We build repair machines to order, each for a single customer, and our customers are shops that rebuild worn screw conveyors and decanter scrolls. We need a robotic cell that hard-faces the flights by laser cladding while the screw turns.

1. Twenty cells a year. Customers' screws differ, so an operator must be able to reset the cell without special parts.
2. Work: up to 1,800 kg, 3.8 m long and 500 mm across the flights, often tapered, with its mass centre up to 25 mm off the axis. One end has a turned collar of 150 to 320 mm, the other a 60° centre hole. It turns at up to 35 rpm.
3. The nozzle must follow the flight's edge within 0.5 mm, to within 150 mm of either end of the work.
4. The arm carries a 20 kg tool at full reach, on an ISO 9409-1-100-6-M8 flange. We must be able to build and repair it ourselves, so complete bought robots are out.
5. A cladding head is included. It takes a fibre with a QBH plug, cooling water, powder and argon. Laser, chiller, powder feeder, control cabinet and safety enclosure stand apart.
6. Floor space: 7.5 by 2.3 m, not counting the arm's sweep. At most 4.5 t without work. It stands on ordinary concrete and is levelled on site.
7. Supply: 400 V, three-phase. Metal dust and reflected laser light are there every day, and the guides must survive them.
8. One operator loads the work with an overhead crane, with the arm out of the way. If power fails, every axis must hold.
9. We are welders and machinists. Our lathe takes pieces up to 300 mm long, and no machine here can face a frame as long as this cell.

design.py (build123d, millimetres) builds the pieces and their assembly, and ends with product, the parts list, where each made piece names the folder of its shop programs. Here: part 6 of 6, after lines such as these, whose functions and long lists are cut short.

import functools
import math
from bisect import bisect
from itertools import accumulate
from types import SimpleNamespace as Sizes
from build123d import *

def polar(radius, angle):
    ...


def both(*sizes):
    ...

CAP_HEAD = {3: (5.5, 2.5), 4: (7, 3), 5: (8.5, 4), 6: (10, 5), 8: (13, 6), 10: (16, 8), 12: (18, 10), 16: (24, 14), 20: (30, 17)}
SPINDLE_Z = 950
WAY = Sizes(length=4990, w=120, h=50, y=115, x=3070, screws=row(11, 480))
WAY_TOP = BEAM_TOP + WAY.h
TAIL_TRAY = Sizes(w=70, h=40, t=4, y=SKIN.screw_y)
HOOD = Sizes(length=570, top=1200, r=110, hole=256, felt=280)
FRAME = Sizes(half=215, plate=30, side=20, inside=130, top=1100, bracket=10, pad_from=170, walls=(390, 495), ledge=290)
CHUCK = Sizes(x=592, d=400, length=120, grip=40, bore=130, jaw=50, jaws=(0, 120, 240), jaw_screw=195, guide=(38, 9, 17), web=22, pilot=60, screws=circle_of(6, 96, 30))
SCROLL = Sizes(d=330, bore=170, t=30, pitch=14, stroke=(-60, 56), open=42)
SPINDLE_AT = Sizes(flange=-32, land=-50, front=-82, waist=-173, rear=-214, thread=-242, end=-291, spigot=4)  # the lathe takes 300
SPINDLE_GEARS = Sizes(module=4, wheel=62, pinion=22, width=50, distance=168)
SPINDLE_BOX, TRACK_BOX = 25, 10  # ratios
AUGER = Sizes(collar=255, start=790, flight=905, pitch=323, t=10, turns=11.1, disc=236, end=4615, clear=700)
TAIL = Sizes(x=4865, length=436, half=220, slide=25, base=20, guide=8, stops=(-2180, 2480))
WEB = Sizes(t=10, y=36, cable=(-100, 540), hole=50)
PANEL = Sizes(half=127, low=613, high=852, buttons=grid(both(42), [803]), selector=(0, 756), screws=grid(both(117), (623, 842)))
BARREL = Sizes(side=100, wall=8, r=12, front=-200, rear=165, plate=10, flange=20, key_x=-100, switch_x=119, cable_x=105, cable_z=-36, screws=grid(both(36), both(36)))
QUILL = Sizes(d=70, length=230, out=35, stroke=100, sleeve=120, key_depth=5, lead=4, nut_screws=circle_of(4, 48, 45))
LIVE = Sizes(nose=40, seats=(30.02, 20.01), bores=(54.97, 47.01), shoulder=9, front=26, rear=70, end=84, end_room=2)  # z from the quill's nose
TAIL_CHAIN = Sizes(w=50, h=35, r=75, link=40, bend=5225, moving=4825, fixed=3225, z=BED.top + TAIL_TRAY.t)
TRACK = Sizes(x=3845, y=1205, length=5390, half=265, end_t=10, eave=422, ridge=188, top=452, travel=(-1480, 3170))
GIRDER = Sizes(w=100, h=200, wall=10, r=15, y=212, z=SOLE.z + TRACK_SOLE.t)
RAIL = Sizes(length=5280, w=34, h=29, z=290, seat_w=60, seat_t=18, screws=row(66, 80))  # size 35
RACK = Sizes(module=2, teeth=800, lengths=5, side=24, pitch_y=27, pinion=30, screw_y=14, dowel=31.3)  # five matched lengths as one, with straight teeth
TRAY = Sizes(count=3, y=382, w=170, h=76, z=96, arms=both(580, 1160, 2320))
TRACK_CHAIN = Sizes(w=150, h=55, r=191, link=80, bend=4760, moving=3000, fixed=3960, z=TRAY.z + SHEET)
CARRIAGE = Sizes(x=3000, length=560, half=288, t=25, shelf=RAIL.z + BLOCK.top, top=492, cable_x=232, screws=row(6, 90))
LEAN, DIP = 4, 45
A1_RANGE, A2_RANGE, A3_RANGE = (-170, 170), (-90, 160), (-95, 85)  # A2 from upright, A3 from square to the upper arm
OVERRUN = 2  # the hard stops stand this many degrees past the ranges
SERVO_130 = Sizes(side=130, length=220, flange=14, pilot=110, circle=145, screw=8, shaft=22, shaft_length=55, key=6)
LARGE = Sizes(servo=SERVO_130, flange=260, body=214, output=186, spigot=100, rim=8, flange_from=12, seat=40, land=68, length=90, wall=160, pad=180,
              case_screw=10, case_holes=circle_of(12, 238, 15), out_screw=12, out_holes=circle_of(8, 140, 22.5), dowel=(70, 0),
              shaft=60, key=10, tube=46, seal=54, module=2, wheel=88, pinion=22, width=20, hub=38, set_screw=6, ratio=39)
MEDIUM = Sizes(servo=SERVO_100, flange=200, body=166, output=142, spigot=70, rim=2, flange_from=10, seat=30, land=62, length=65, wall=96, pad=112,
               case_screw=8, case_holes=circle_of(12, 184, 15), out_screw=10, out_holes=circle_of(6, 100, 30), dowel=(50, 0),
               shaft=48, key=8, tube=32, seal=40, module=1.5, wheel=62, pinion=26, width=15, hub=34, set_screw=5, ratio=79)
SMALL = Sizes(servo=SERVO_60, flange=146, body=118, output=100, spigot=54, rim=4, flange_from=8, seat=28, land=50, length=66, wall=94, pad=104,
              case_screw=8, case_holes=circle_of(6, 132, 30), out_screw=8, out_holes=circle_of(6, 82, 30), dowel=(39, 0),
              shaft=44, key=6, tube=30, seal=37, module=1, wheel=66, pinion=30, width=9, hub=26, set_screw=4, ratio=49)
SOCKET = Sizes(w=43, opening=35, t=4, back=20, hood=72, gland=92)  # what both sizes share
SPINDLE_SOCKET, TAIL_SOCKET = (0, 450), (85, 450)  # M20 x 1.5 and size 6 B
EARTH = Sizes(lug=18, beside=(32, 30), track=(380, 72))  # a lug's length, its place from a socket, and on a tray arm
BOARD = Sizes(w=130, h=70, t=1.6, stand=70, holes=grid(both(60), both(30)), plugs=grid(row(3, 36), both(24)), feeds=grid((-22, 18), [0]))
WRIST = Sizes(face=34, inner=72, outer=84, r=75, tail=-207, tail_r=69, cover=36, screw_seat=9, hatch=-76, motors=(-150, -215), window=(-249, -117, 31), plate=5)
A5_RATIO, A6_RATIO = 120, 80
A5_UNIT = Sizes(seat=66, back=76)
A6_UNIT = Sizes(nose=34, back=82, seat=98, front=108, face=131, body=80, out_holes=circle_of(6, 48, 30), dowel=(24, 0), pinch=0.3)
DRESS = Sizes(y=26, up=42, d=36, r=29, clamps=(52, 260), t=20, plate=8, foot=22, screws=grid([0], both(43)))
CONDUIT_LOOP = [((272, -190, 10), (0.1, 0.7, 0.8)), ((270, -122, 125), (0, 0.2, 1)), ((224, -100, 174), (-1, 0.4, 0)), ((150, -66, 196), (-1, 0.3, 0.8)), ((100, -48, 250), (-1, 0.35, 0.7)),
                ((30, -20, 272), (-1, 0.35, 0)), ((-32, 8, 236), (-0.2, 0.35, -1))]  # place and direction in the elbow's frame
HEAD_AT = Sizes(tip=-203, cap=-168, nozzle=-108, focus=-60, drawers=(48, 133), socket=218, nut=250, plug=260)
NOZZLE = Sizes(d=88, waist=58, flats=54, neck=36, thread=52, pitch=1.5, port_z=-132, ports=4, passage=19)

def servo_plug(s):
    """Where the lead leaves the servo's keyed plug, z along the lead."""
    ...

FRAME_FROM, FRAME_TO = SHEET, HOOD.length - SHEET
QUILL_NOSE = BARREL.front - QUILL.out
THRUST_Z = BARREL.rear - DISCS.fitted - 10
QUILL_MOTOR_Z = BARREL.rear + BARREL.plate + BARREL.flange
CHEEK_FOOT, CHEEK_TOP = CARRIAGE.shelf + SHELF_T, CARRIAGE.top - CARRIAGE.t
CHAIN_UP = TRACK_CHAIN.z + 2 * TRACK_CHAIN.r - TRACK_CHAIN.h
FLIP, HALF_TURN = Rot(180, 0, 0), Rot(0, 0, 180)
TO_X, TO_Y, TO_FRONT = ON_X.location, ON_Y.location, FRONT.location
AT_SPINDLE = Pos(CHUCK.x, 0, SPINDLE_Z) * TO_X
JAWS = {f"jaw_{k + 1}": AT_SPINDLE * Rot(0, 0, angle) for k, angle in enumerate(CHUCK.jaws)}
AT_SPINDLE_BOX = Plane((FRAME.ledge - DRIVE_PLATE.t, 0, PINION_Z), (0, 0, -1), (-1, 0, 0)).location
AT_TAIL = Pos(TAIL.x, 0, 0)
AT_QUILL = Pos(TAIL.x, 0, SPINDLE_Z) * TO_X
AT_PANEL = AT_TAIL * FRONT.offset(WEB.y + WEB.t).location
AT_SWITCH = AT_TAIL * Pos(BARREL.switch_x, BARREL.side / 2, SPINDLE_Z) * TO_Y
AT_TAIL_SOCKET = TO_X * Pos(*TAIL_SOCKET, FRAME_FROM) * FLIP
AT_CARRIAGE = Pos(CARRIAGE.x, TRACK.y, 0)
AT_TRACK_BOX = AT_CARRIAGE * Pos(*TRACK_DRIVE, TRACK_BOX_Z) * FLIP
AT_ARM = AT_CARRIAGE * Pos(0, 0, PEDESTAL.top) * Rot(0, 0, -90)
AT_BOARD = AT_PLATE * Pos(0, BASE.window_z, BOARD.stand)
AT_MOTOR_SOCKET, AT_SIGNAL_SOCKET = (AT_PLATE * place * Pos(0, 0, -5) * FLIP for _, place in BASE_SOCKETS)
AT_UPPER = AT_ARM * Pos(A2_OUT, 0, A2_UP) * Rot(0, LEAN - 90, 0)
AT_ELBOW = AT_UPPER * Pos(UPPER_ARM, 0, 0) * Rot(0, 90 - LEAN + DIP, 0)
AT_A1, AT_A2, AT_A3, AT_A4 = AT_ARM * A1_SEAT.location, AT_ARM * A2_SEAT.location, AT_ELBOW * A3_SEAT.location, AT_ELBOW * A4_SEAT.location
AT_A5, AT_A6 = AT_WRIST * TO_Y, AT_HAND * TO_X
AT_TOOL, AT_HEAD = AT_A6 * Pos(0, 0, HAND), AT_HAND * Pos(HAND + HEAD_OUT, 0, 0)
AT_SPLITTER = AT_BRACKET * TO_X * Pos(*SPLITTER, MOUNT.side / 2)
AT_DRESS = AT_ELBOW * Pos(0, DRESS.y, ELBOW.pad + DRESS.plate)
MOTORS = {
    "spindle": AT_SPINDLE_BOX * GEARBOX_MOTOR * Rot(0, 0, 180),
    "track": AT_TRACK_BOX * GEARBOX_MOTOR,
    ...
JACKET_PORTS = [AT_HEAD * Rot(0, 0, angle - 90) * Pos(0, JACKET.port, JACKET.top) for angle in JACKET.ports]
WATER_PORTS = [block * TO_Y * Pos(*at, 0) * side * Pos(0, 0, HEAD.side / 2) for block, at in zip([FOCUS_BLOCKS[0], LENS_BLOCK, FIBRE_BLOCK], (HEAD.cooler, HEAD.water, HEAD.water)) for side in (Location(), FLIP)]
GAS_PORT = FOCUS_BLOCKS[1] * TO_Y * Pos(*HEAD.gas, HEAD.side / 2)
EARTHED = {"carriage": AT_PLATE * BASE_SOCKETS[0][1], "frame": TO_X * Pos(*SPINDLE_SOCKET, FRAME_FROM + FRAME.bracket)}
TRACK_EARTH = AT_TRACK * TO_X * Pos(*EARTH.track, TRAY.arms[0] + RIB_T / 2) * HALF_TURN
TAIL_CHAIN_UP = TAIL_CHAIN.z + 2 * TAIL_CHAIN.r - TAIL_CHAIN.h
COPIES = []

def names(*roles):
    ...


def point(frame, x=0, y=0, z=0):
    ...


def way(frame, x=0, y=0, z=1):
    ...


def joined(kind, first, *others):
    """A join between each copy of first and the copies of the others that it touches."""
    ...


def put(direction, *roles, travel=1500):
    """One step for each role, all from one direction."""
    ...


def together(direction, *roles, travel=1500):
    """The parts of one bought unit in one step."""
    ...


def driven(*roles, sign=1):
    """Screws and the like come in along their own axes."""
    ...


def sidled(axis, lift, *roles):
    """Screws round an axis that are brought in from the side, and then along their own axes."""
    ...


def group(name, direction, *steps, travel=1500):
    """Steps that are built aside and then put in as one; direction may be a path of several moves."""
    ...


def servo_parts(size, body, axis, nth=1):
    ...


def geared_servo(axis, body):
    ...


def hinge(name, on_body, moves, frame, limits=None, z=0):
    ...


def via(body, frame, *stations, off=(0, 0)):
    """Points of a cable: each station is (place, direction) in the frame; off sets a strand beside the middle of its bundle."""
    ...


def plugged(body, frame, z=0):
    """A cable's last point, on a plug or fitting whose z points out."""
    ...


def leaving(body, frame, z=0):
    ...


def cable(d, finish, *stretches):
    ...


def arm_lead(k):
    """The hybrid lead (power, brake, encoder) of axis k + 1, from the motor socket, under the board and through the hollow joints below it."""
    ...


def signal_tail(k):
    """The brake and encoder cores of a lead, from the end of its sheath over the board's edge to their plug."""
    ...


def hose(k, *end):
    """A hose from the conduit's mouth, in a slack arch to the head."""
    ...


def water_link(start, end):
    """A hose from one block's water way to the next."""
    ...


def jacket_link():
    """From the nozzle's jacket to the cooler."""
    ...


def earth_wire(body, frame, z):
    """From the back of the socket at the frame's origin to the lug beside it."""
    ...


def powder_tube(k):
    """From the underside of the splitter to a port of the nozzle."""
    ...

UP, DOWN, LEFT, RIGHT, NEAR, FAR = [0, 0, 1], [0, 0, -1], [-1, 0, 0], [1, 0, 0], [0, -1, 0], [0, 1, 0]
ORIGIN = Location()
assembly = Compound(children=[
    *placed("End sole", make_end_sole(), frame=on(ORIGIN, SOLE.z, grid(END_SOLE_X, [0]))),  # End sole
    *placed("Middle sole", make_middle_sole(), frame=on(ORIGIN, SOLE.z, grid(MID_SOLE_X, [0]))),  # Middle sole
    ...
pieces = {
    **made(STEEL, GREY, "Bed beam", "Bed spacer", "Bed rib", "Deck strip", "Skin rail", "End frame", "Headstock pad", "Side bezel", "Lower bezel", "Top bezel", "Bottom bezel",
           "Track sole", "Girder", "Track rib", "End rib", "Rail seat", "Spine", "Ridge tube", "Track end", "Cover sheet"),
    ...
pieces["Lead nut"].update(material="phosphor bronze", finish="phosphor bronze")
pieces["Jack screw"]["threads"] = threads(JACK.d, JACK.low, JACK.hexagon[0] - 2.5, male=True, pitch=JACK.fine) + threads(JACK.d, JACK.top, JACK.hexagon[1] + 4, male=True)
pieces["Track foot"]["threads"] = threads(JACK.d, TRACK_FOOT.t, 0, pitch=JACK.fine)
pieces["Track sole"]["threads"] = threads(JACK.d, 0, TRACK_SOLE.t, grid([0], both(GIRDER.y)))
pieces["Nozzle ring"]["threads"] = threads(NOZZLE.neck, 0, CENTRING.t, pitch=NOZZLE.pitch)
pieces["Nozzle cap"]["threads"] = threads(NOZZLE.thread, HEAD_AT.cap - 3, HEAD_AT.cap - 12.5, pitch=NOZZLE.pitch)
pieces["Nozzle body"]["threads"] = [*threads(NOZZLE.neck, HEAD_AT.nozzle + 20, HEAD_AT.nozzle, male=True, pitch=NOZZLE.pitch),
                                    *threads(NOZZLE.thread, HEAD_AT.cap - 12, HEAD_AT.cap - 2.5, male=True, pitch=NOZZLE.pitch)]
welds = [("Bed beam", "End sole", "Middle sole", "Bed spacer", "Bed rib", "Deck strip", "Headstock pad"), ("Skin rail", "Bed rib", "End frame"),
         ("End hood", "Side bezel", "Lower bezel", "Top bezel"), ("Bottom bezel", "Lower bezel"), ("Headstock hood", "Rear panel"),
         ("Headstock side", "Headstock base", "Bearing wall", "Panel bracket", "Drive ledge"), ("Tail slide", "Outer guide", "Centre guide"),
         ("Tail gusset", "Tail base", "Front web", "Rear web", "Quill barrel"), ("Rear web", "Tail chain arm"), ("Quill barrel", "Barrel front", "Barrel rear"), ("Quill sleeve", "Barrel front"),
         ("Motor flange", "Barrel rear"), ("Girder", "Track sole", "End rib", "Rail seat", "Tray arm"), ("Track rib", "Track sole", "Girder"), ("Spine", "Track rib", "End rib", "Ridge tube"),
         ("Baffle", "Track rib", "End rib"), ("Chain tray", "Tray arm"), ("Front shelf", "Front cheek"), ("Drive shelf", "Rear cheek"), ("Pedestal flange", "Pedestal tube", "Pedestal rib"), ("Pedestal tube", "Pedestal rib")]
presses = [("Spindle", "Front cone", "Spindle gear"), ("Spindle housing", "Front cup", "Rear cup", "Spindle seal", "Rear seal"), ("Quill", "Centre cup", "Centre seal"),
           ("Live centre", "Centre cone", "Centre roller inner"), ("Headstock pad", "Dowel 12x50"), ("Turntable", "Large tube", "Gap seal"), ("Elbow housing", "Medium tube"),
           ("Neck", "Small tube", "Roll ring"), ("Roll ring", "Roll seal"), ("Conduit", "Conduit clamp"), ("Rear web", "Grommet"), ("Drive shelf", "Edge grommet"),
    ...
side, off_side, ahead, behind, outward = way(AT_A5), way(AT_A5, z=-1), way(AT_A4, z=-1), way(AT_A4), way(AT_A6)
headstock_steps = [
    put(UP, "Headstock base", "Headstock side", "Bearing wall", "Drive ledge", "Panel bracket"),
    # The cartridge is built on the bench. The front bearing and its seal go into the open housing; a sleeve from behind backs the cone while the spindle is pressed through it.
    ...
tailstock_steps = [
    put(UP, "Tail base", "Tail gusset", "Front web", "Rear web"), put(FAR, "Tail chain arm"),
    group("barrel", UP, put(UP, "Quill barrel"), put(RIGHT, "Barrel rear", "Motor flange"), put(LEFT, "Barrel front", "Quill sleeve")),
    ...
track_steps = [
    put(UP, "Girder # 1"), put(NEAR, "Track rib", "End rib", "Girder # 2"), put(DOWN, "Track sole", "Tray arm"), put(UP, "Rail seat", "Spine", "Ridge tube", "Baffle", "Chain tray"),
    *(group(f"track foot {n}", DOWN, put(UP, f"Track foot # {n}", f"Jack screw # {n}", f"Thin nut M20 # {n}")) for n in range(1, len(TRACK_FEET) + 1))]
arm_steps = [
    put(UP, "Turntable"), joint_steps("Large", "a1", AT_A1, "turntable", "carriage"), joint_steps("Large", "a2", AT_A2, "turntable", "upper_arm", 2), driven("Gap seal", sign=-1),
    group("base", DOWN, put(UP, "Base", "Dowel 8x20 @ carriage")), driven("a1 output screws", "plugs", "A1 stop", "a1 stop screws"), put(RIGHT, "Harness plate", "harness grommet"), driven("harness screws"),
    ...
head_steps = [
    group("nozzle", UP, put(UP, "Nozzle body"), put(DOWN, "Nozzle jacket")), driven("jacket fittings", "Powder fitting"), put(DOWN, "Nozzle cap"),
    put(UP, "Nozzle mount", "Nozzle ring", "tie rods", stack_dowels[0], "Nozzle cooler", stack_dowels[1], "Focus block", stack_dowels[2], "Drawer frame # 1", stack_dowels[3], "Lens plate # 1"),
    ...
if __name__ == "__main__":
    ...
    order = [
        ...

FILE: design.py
        group("headstock", UP, *headstock_steps), driven("headstock jacks", "Washer M20", "headstock bolts", "Dowel 12x50"),
        driven("Round socket", "Signal socket @ frame", "socket screws @ frame", "Earth lug @ frame # 1", "earth screws @ frame # 1"),
        group("hood", [[-100, 0, 0], [0, 0, 1200]], put(UP, "Headstock hood"), put(LEFT, "Rear panel")), driven("rear panel screws"),
        group("slide", UP, put(UP, "Tail slide"), put(DOWN, "Outer guide", "Centre guide"), put(UP, "set-over pins")), group("tailstock", UP, *tailstock_steps),
        driven("set-over screws"), put(UP, "tail base washers", "tail base screws", "clamp studs", "clamp washers", "clamp nuts", "way stops"), [{"put": names("Tail chain"), "path": [[0, 0, 40], [0, 300, 0]]}], driven("tail chain screws"),
        group("track", UP, *track_steps), put(UP, "Anchor", travel=200), [{"put": [bed], "in_place": "poured"} for bed in names("Rail bed")],
        together(UP, "Guide rail # 1", "Guide block # 1 2"), together(UP, "Guide rail # 2", "Guide block # 3 4"),
        driven("right rail screws"), [{**step, "aside": {block: [RAIL.length / 4, 0, 0] for block in names("Guide block")}} for step in driven("left rail screws")],
        put(UP, "Rack"), driven("rack screws", "rack dowels", "Buffer"), put(UP, "Skirt"), driven("skirt screws"),
        group("front saddle", UP, put(UP, "Front shelf", "Front cheek")),
        group("drive saddle", [[0, 37, 0], [0, 0, 600]], put(UP, "Drive shelf", "Rear cheek", "Edge grommet"), put(DOWN, "Mesh lug"), driven("mesh lug screws"),
              group("track drive", DOWN, geared_servo("track", "carriage"), put(UP, "Gearbox plate"), driven("track gearbox screws"), put(UP, "Track pinion", "Pinion keeper", "pinion keeper screw")),
              driven("Washer M10", "gearbox plate screws", "mesh screw")),
        driven("block screws"), put(FAR, "Chain arm"), driven("chain arm screws"),
        put(UP, "Track chain"), driven("track chain screws", "track chain nuts", "Earth lug @ frame # 2", "earth screws @ frame # 2"), put(FAR, "Slit grommet", travel=60),
        group("track cover", UP, put(UP, "Cover edge # 1", "Cover sheet"), put(DOWN, "Cover edge # 2"), driven("cover screws")), driven("ridge screws"),
        driven("Track end", "track end screws"),
        put(UP, "Carriage plate"), driven("carriage screws", "Wiper lip", "Wiper plate", "wiper screws", "pedestal dowels"),
        group("pedestal", UP, put(UP, "Pedestal flange # 1", "Pedestal tube", "Pedestal rib", "Pedestal flange # 2")), sidled(AT_ARM, 60, "pedestal washers", "pedestal bolts"), driven("base dowels"),
        group("arm", UP, *arm_steps), sidled(AT_ARM, 80, "base washers", "base bolts", "base nuts"),
        driven("Centring ring"), group("adapter", outward, driven("Adapter plate", "bracket dowels"), travel=80), driven("adapter screws", "Insulating plate"),
        group("head", outward, *head_steps), put(outward, "bracket screws"),
        [{"put": names("Auger core", "Auger flight"), "path": [[15, 0, 0], [0, -900, 0]], "aside": {**{c.name: [QUILL.out, 0, 0] for c in COPIES if c.body in ("quill", "centre")},
                    **{c.name: [SCROLL.open * v for v in way(JAWS[c.body], 1, 0, 0)] for c in COPIES if c.body in JAWS}}}]]

    tail_range = [WAY.x + stop - TAIL.x - math.copysign(CAP_HEAD[12][0] / 2 + TAIL.length / 2, stop) for stop in TAIL.stops]
    a2_range, a3_range = [angle - LEAN for angle in A2_RANGE], [angle - DIP + LEAN for angle in A3_RANGE]
    hard_stops = (("A1", A1_RANGE, "Turntable", "A1 stop"), ("A2", a2_range, "Upper arm", "Turntable"), ("A3", a3_range, "Elbow housing", "Upper arm"))
    # The work is slung, the jaws and the quill draw back, and it comes out toward the front; then chuck and tailstock are set for the next.
    released = {"scroll": 360 * SCROLL.open / SCROLL.pitch, "quill": QUILL.out}
    unloaded = {**released, "work": AUGER.clear}
    cycloidal = (("A1", "Large", LARGE, "turntable", "carriage", AT_A1, -1), ("A2", "Large", LARGE, "turntable", "upper_arm", AT_A2, 1),
                 ("A3", "Medium", MEDIUM, "elbow", "upper_arm", AT_A3, -1), ("A4", "Small", SMALL, "elbow", "forearm", AT_A4, 1))
    chain_mouth = AT_CARRIAGE * Pos(TRACK_CHAIN.moving - CARRIAGE.x, TRAY.y, CHAIN_UP + TRACK_CHAIN.h / 2)
    tail_run, tail_bend = Pos(0, TAIL_TRAY.y, TAIL_CHAIN.z + TAIL_CHAIN.h / 2), TAIL_CHAIN.r - TAIL_CHAIN.h / 2
    tail_leads = [via("tailstock", AT_TAIL, ((TAIL_CHAIN.moving - TAIL.x + 5, TAIL_TRAY.y, TAIL_CHAIN_UP + TAIL_CHAIN.h / 2), LEFT), ((-105, 190, 520), NEAR),
                      ((WEB.cable[0], WEB.y, WEB.cable[1]), (0, -1, 0.3)), ((-70, 15, 640), (0.3, 0, 1)), off=polar(5, 90 * k)) for k in range(4)]

    product = {
        "name": "Screw flight cladding cell",
        "yearly": 20,
        "pieces": pieces,
        "bodies": {body: [c.name for c in COPIES if c.body == body] for body in dict.fromkeys(c.body for c in COPIES)},
        "joins": [*(join for roles in welds for join in joined("weld", *roles)), *(join for roles in presses for join in joined("press", *roles)), *joined("snap", "Slit grommet", "Rear cheek"),
                  *joined("glue", "Rail bed", "Rail seat"), *joined("braze", "Nozzle body", "Nozzle jacket")],
        "joints": [
            {"name": "track", "type": "slide", "on": "frame", "moves": "carriage", "at": point(AT_CARRIAGE, 0, GIRDER.y, RAIL.z + RAIL.h), "axis": RIGHT, "range": list(TRACK.travel), "flexes": "Track chain-1"},
            hinge("A1", "carriage", "turntable", AT_A1, A1_RANGE, 20),
            hinge("A2", "turntable", "upper_arm", AT_A2, a2_range, 20),
            hinge("A3", "upper_arm", "elbow", AT_A3, a3_range, 20),
            # These are the axes' own ranges. The wrist motors' leads keep A4, and the fibre and hoses A6, within 180 each way, by software limits
            hinge("A4", "elbow", "forearm", AT_A4, (-360, 360), 20),
            hinge("A5", "forearm", "hand", AT_A5, (DIP - 125, DIP + 125), 46),
            hinge("A6", "hand", "flange", AT_A6, (-360, 360), 117),
            hinge("spindle", "frame", "spindle", AT_SPINDLE, z=SPINDLE_AT.front),
            {**hinge("scroll", "spindle", "scroll", AT_SPINDLE, [360 * mm / SCROLL.pitch for mm in SCROLL.stroke], 80), "holds_by": names("Chuck scroll", "Chuck"),
             "after": {"quill": QUILL.out, "work": AUGER.clear}},
            *({"name": jaw, "type": "slide", "on": "spindle", "moves": jaw, "at": point(frame, 160, 0, CHUCK.length), "axis": way(frame, 1, 0, 0), "range": list(SCROLL.stroke)} for jaw, frame in JAWS.items()),
            {"name": "work", "type": "slide", "on": "spindle", "moves": "work", "at": [AUGER.start, 0, SPINDLE_Z], "axis": NEAR, "range": [0, AUGER.clear], "comes_out": True,
             "holds_by": ["Chuck jaw-1", "Auger core-1"], "after": released},
            {"name": "tailstock", "type": "slide", "on": "frame", "moves": "tailstock", "at": [TAIL.x, 0, WAY_TOP], "axis": RIGHT, "range": tail_range, "holds_by": ["Way clamp-1", "Way-1"],
             "flexes": "Tail chain-1", "after": unloaded},
            {"name": "quill", "type": "slide", "on": "tailstock", "moves": "quill", "at": point(AT_QUILL, z=BARREL.key_x), "axis": RIGHT, "range": [QUILL.out - QUILL.stroke, QUILL.out],
             "after": {"scroll": released["scroll"], "work": AUGER.clear}},
            hinge("centre", "quill", "centre", AT_QUILL, z=QUILL_NOSE + LIVE.front),
            hinge("quill screw", "tailstock", "quill_screw", AT_QUILL, z=BARREL.rear),
            hinge("spindle pinion", "frame", "spindle_pinion", AT_SPINDLE_BOX, z=30),
            hinge("spindle rotor", "frame", "spindle_rotor", MOTORS["spindle"]),
            hinge("track pinion", "carriage", "track_pinion", AT_TRACK_BOX, z=30),
            hinge("track rotor", "carriage", "track_rotor", MOTORS["track"]),
            *(hinge(f"{axis} input", housing, f"{axis.lower()}_input", frame, z=35) for axis, _, _, housing, _, frame, _ in cycloidal),
            *(hinge(f"{axis} rotor", housing, f"{axis.lower()}_rotor", MOTORS[axis.lower()]) for axis, _, _, housing, *_ in cycloidal),
            hinge("A5 input", "forearm", "a5_input", AT_A5, z=A5_UNIT.back),
            hinge("A5 rotor", "forearm", "a5_rotor", MOTORS["a5"] * FLIP),
            hinge("A6 input", "hand", "a6_input", AT_A6, z=A6_UNIT.back),
            hinge("cross shaft", "hand", "cross_shaft", AT_A5, z=WRIST.face),
            hinge("A6 rotor", "forearm", "a6_rotor", MOTORS["a6"] * FLIP),
        ],
        # A1 to A3 are mastered against their stops, the track against a buffer and A4 to A6 by their dimples; the encoder's own turn gives the fine zero.
        "stops": [*({"joint": axis, "at": at + side * OVERRUN, "between": names(*pair)} for axis, ends, *pair in hard_stops for at, side in zip(ends, (-1, 1))),
                  *({"joint": "tailstock", "at": at, "between": ["Tail slide-1", stop]} for at, stop in zip(tail_range, names("way stops # 1 3"))),
                  *({"joint": "quill", "at": at, "between": ["Quill-1", *names("quill key")]} for at in (QUILL.out - QUILL.stroke, QUILL.out))],
        "couples": [
            {"follows": "track pinion", "drive": "track", "ratio": 360 / (math.pi * RACK.module * RACK.pinion), "between": ["Track pinion-1", "Rack-1"]},
            {"follows": "track rotor", "drive": "track pinion", "ratio": TRACK_BOX, "between": names("Track gearbox input", "Track gearbox output"), "unit": True},
            {"follows": "spindle pinion", "drive": "spindle", "ratio": SPINDLE_GEARS.wheel / SPINDLE_GEARS.pinion, "between": names("Spindle pinion", "Spindle gear")},
            {"follows": "spindle rotor", "drive": "spindle pinion", "ratio": SPINDLE_BOX, "between": names("Spindle gearbox input", "Spindle gearbox output"), "unit": True},
            *({"follows": jaw, "drive": "scroll", "ratio": SCROLL.pitch / 360, "between": names(f"Chuck jaw @ {jaw}", "Chuck scroll"), "unit": True} for jaw in JAWS),
            {"follows": "quill screw", "drive": "quill", "ratio": -360 / QUILL.lead, "between": names("Lead screw", "Lead nut"), "unit": True},
            *({"follows": f"{axis} input", "drive": axis, "ratio": sign * j.ratio, "unit": True,
               "between": names(f"{size} reducer input @ {axis.lower()}_input", f"{size} reducer output @ {output}")} for axis, size, j, _, output, _, sign in cycloidal),
            *({"follows": f"{axis} rotor", "drive": f"{axis} input", "ratio": -j.wheel / j.pinion,
               "between": names(f"{size} pinion @ {axis.lower()}_rotor", f"{size} gear @ {axis.lower()}_input")} for axis, size, j, *_ in cycloidal),
            {"follows": "A5 input", "drive": "A5", "ratio": -A5_RATIO, "between": names("A5 wave generator", "A5 flexspline"), "unit": True},
            {"follows": "A5 rotor", "drive": "A5 input", "between": ["Motor pulley-1", "A5 pulley-1"], "belt": "A5 belt-1"},
            {"follows": "A6 input", "drive": "A6", "ratio": -A6_RATIO, "between": names("A6 wave generator", "A6 flexspline"), "unit": True},
            {"follows": "cross shaft", "drive": "A6 input", "ratio": -1, "between": names("Mitre gear")},
            # The cross shaft turns in the hand, so the A6 motor also turns once for each turn of A5; a couple has only one drive
            {"follows": "A6 rotor", "drive": "cross shaft", "between": ["Motor pulley-2", "A6 pulley-1"], "belt": "A6 belt-1"},
        ],
        "drives": [
            *({"joint": joint, "by": names(*servo_parts(size, body, joint.lower(), nth)[::3]), "rated": rated, "peak": peak, "speed": speed, "brake": True, **({"with": "A5"} if joint == "A6" else {})}
              for joint, size, body, nth, rated, peak, speed in (
                  ("track", 130, "carriage", 1, 4000, 8000, 940), ("A1", 130, "turntable", 1, 1500, 3750, 104), ("A2", 130, "turntable", 2, 1500, 3750, 104),
                  ("A3", 100, "elbow", 1, 700, 1750, 138), ("A4", 60, "elbow", 1, 100, 250, 300), ("A5", 60, "forearm", 1, 125, 215, 223),
                  ("A6", 60, "forearm", 2, 50, 125, 333), ("spindle", 130, "frame", 1, 700, 1400, 240))),
            {"joint": "quill", "by": names("Quill motor", "Quill motor shaft"), "rated": 8000, "peak": 9000, "speed": 3},
        ],
        "tools": [{"on": "Nozzle cap-1", "at": point(AT_HEAD, z=HEAD_AT.tip), "payload_kg": 20}],
        # Supplies, each fused in the cabinet, which stands apart:
        #   servo bus, 400 V, eight amplifiers: track, spindle, A1 and A2 8 A (24 peak), A3 4 A (12 peak), A4 to A6 1.4 A (4 peak)
        #   24 V 6 A brakes: one safety output and one line for each axis, so that a hold-to-run switch frees a single axis without drive power; the arm's are fused on the brake board
        #   24 V 6 A tailstock: a reversing relay for the quill motor, live only while the spindle's monitor reports standstill and no cycle runs. The quill advances while the green button
        #   is held; to draw it back the spring-return selector must be held over with the other hand. The spindle is enabled only while the thrust switch reports the discs pressed.
        # Each servo has one hybrid lead for power, brake and encoder. A1 to A6 come through the track chain and the hollow joints: their 18 phases and earths end in the motor socket,
        # and their brake and encoder cores go by the board to the signal socket (22 contacts). The track motor's lead comes straight from the chain; the spindle and the tailstock each have a socket on the headstock.
        # The red button lies in the two-channel stop circuit, which cuts the beam at once, stops the axes under power, sets the brakes and only then cuts the drives (stop category 1).
        # Arm, bed and track each have an earth wire on a screw of its own.
        # The cabinet's leads inside the track chain are not drawn
        # Water runs through nozzle jacket, cooler, lens block and fibre block in series; argon and powder each have a hose. With the fibre they lie in the black conduit
        # from the chain to the elbow. It is drawn as one thin cable without its holders, in tighter loops than the fibre's 100 radius allows
        # The laser-safe enclosure with its door interlocks, which also keeps hands off chuck, work and arm, belongs to the site and is left out
        "cables": [
            *(cable(10 if k < 2 else 8, "black rubber", arm_lead(k)) for k in range(6)),
            *(signal_tail(k) for k in range(6)),
            *(cable(6, "black rubber", leaving("carriage", AT_SIGNAL_SOCKET * FLIP * Pos(u, 0), SOCKET.back), plugged("carriage", AT_BOARD * Pos(*at) * FLIP)) for u, at in zip(both(10), BOARD.feeds)),
            *(cable(16, "black rubber", via("carriage", chain_mouth, ((5, 10 * k - 15, 0), LEFT), ((-125, 10 * k - 15, 110), (0.2, 0, 1)), ((30 + 25 * k, 60, 290), (1, 0.2, 1))),
                    plugged("carriage", socket, SOCKET.gland)) for k, socket in ((-1, AT_MOTOR_SOCKET), (1, AT_SIGNAL_SOCKET))),
            cable(10, "black rubber", via("carriage", chain_mouth, ((5, -50, 0), LEFT), ((-45, -50, -45), DOWN), ((20, -45, -88), RIGHT)),
                  via("carriage", AT_CARRIAGE, ((CARRIAGE.cable_x, CARRIAGE.half, CHEEK_FOOT + 6.5), NEAR), ((CARRIAGE.cable_x, 125, CHEEK_FOOT + 6.5), NEAR)),
                  plugged("carriage", MOTORS["track"] * servo_plug(SERVO_130))),
            cable(10, "black rubber", leaving("frame", TO_X * Pos(*SPINDLE_SOCKET), FRAME_FROM + 10), plugged("frame", MOTORS["spindle"] * servo_plug(SERVO_130))),
            cable(10, "black rubber", leaving("frame", AT_TAIL_SOCKET * FLIP, SOCKET.back), via("frame", ORIGIN, ((125, FRAME.inside, 470), (1, 1, 0))),
                  via("frame", tail_run, ((400, 0, 0), RIGHT), *(((x, 0, 0), RIGHT) for x in (HOOD.length, TAIL_CHAIN.fixed, TAIL_CHAIN.bend)),
                      ((TAIL_CHAIN.bend + tail_bend, 0, tail_bend), UP), ((TAIL_CHAIN.bend, 0, 2 * tail_bend), LEFT)),
                  via("tailstock", tail_run, ((TAIL_CHAIN.moving + 5, 0, 2 * tail_bend), LEFT))),
            *(cable(5, "black rubber", lead, via("tailstock", AT_PANEL, ((u, v - 45, -72), (0, 1, 0))), plugged("tailstock", AT_PANEL * Pos(u, v) * FLIP, 46))
              for lead, (u, v) in zip(tail_leads, [*PANEL.buttons, PANEL.selector])),
            cable(6, "black rubber", tail_leads[3], via("tailstock", AT_TAIL, ((BARREL.cable_x - 2, 0, SPINDLE_Z - 49), (0.5, 0, 1)), *(((x, 0, SPINDLE_Z + BARREL.cable_z), RIGHT) for x in (THRUST_Z, QUILL_MOTOR_Z)))),
            cable(4, "black rubber", tail_leads[0][:2], via("tailstock", AT_TAIL, ((-70, 75, 620), (0.4, 0, 1)), ((BARREL.switch_x - 10, 90, 880), (0.3, 0.2, 1))), plugged("tailstock", AT_SWITCH, 14)),
            cable(22, "black plastic", via("carriage", chain_mouth, ((5, 40, 0), LEFT), ((-300, -20, 250), UP)), via("turntable", AT_ARM, ((-130, -290, 420), (0.4, 0, 1))),
                  via("upper_arm", AT_UPPER, ((250, -305, 70), (1, 0, 0)), ((480, -305, 10), (1, 0, -0.5)), ((600, -290, -105), (0.6, 0.3, -1))),
                  via("elbow", AT_ELBOW, *CONDUIT_LOOP), via("elbow", AT_DRESS, ((DRESS.clamps[0] - DRESS.t, 0, DRESS.up), (1, 0, 0)), ((DRESS.clamps[0], 0, DRESS.up), (1, 0, 0)))),
            cable(9, "#e3c84a plastic", via("elbow", AT_DRESS, ((DRESS.clamps[1] + 70, 0, DRESS.up), (1, 0, 0))), via("elbow", AT_ELBOW, ((500, 16, 264), (0.72, 0, 0.7))),
                  via("flange", AT_HEAD, ((-279, 10, 541), (1, 0, 1)), ((-128, 5, 611), (1, 0, 0)), ((0, 0, 470), DOWN)), plugged("flange", AT_HEAD, HEAD_AT.plug + 40)),
            hose(1, via("flange", AT_HEAD, ((-52, 50, 380), DOWN), ((-30, 72, 150), DOWN), ((38, 68, -60), DOWN)), via("flange", JACKET_PORTS[0], ((0, 16, 29), (0, -1, -0.5))), plugged("flange", JACKET_PORTS[0], 13)),
            jacket_link(),
            *(water_link(*pair) for pair in ((0, 2), (3, 5))),
            hose(0, via("flange", AT_HEAD, ((-56, 20, 380), DOWN), ((-30, 80, 228), DOWN)), plugged("flange", WATER_PORTS[4], 13)),
            hose(3, via("flange", AT_HEAD, ((-34, 36, 350), DOWN), ((4, 72, 200), DOWN), ((2, 80, 71), DOWN)), plugged("flange", GAS_PORT, 13)),
            hose(2, via("flange", AT_HEAD, ((-70, 42, 370), DOWN), ((-62, 75, 80), DOWN)), plugged("flange", AT_SPLITTER * Pos(0, 0, 10) * Rot(0, 90, 0), 25)),
            *(powder_tube(k) for k in range(NOZZLE.ports)),
            *(earth_wire(body, frame, z) for (body, frame), z in zip(EARTHED.items(), (SOCKET.back - 5, 0))),
            cable(3, "#8fb82e plastic", via("frame", TRACK_EARTH, ((-EARTH.lug, 0, 2.5), LEFT), ((-115, -70, 40), (0, -1, 0.3)), ((-85, -120, 110), (1, 0, 1))),
                  via("frame", ORIGIN, ((TRACK_CHAIN.fixed + 5, TRACK.y + TRAY.y + 60, TRACK_CHAIN.z + TRACK_CHAIN.h / 2), RIGHT))),
        ],
        "order": sum(order, []),
        "show": [
            {"move": {"A1": 25, "A2": -14, "A3": -12, "A4": 30, "A5": 20, "A6": -30, "track": 300}, "seconds": 1},
            {"move": {"A1": 0, "A2": 0, "A3": 0, "A4": 0, "A5": 0, "A6": 0, "track": 0}, "seconds": 1},
            {"move": {"track": -3 * AUGER.pitch, "spindle": -1080}, "seconds": 3, "steady": True},
            {"move": {"A1": -20, "A2": -18, "A3": -10, "A4": -25, "A5": 28, "A6": 25, "track": 1400}, "seconds": 2},
        ],
        # With the auger's own weight this makes the rated 1,800 kg between centres.
        "carries": [{"on": ["Auger core-1"], "newtons": 13000}],
        "stands": False,
        # Only the track is anchored; the bed's feet stand on the same floor by their weight
        "mounted": names("Anchor", "Track foot", "Foot"),
        "spec": {"grams": 4400000, "volts": 400, "watts": 14800, "mates": [["Tool flange-1", "PCD 100"]]},
    }
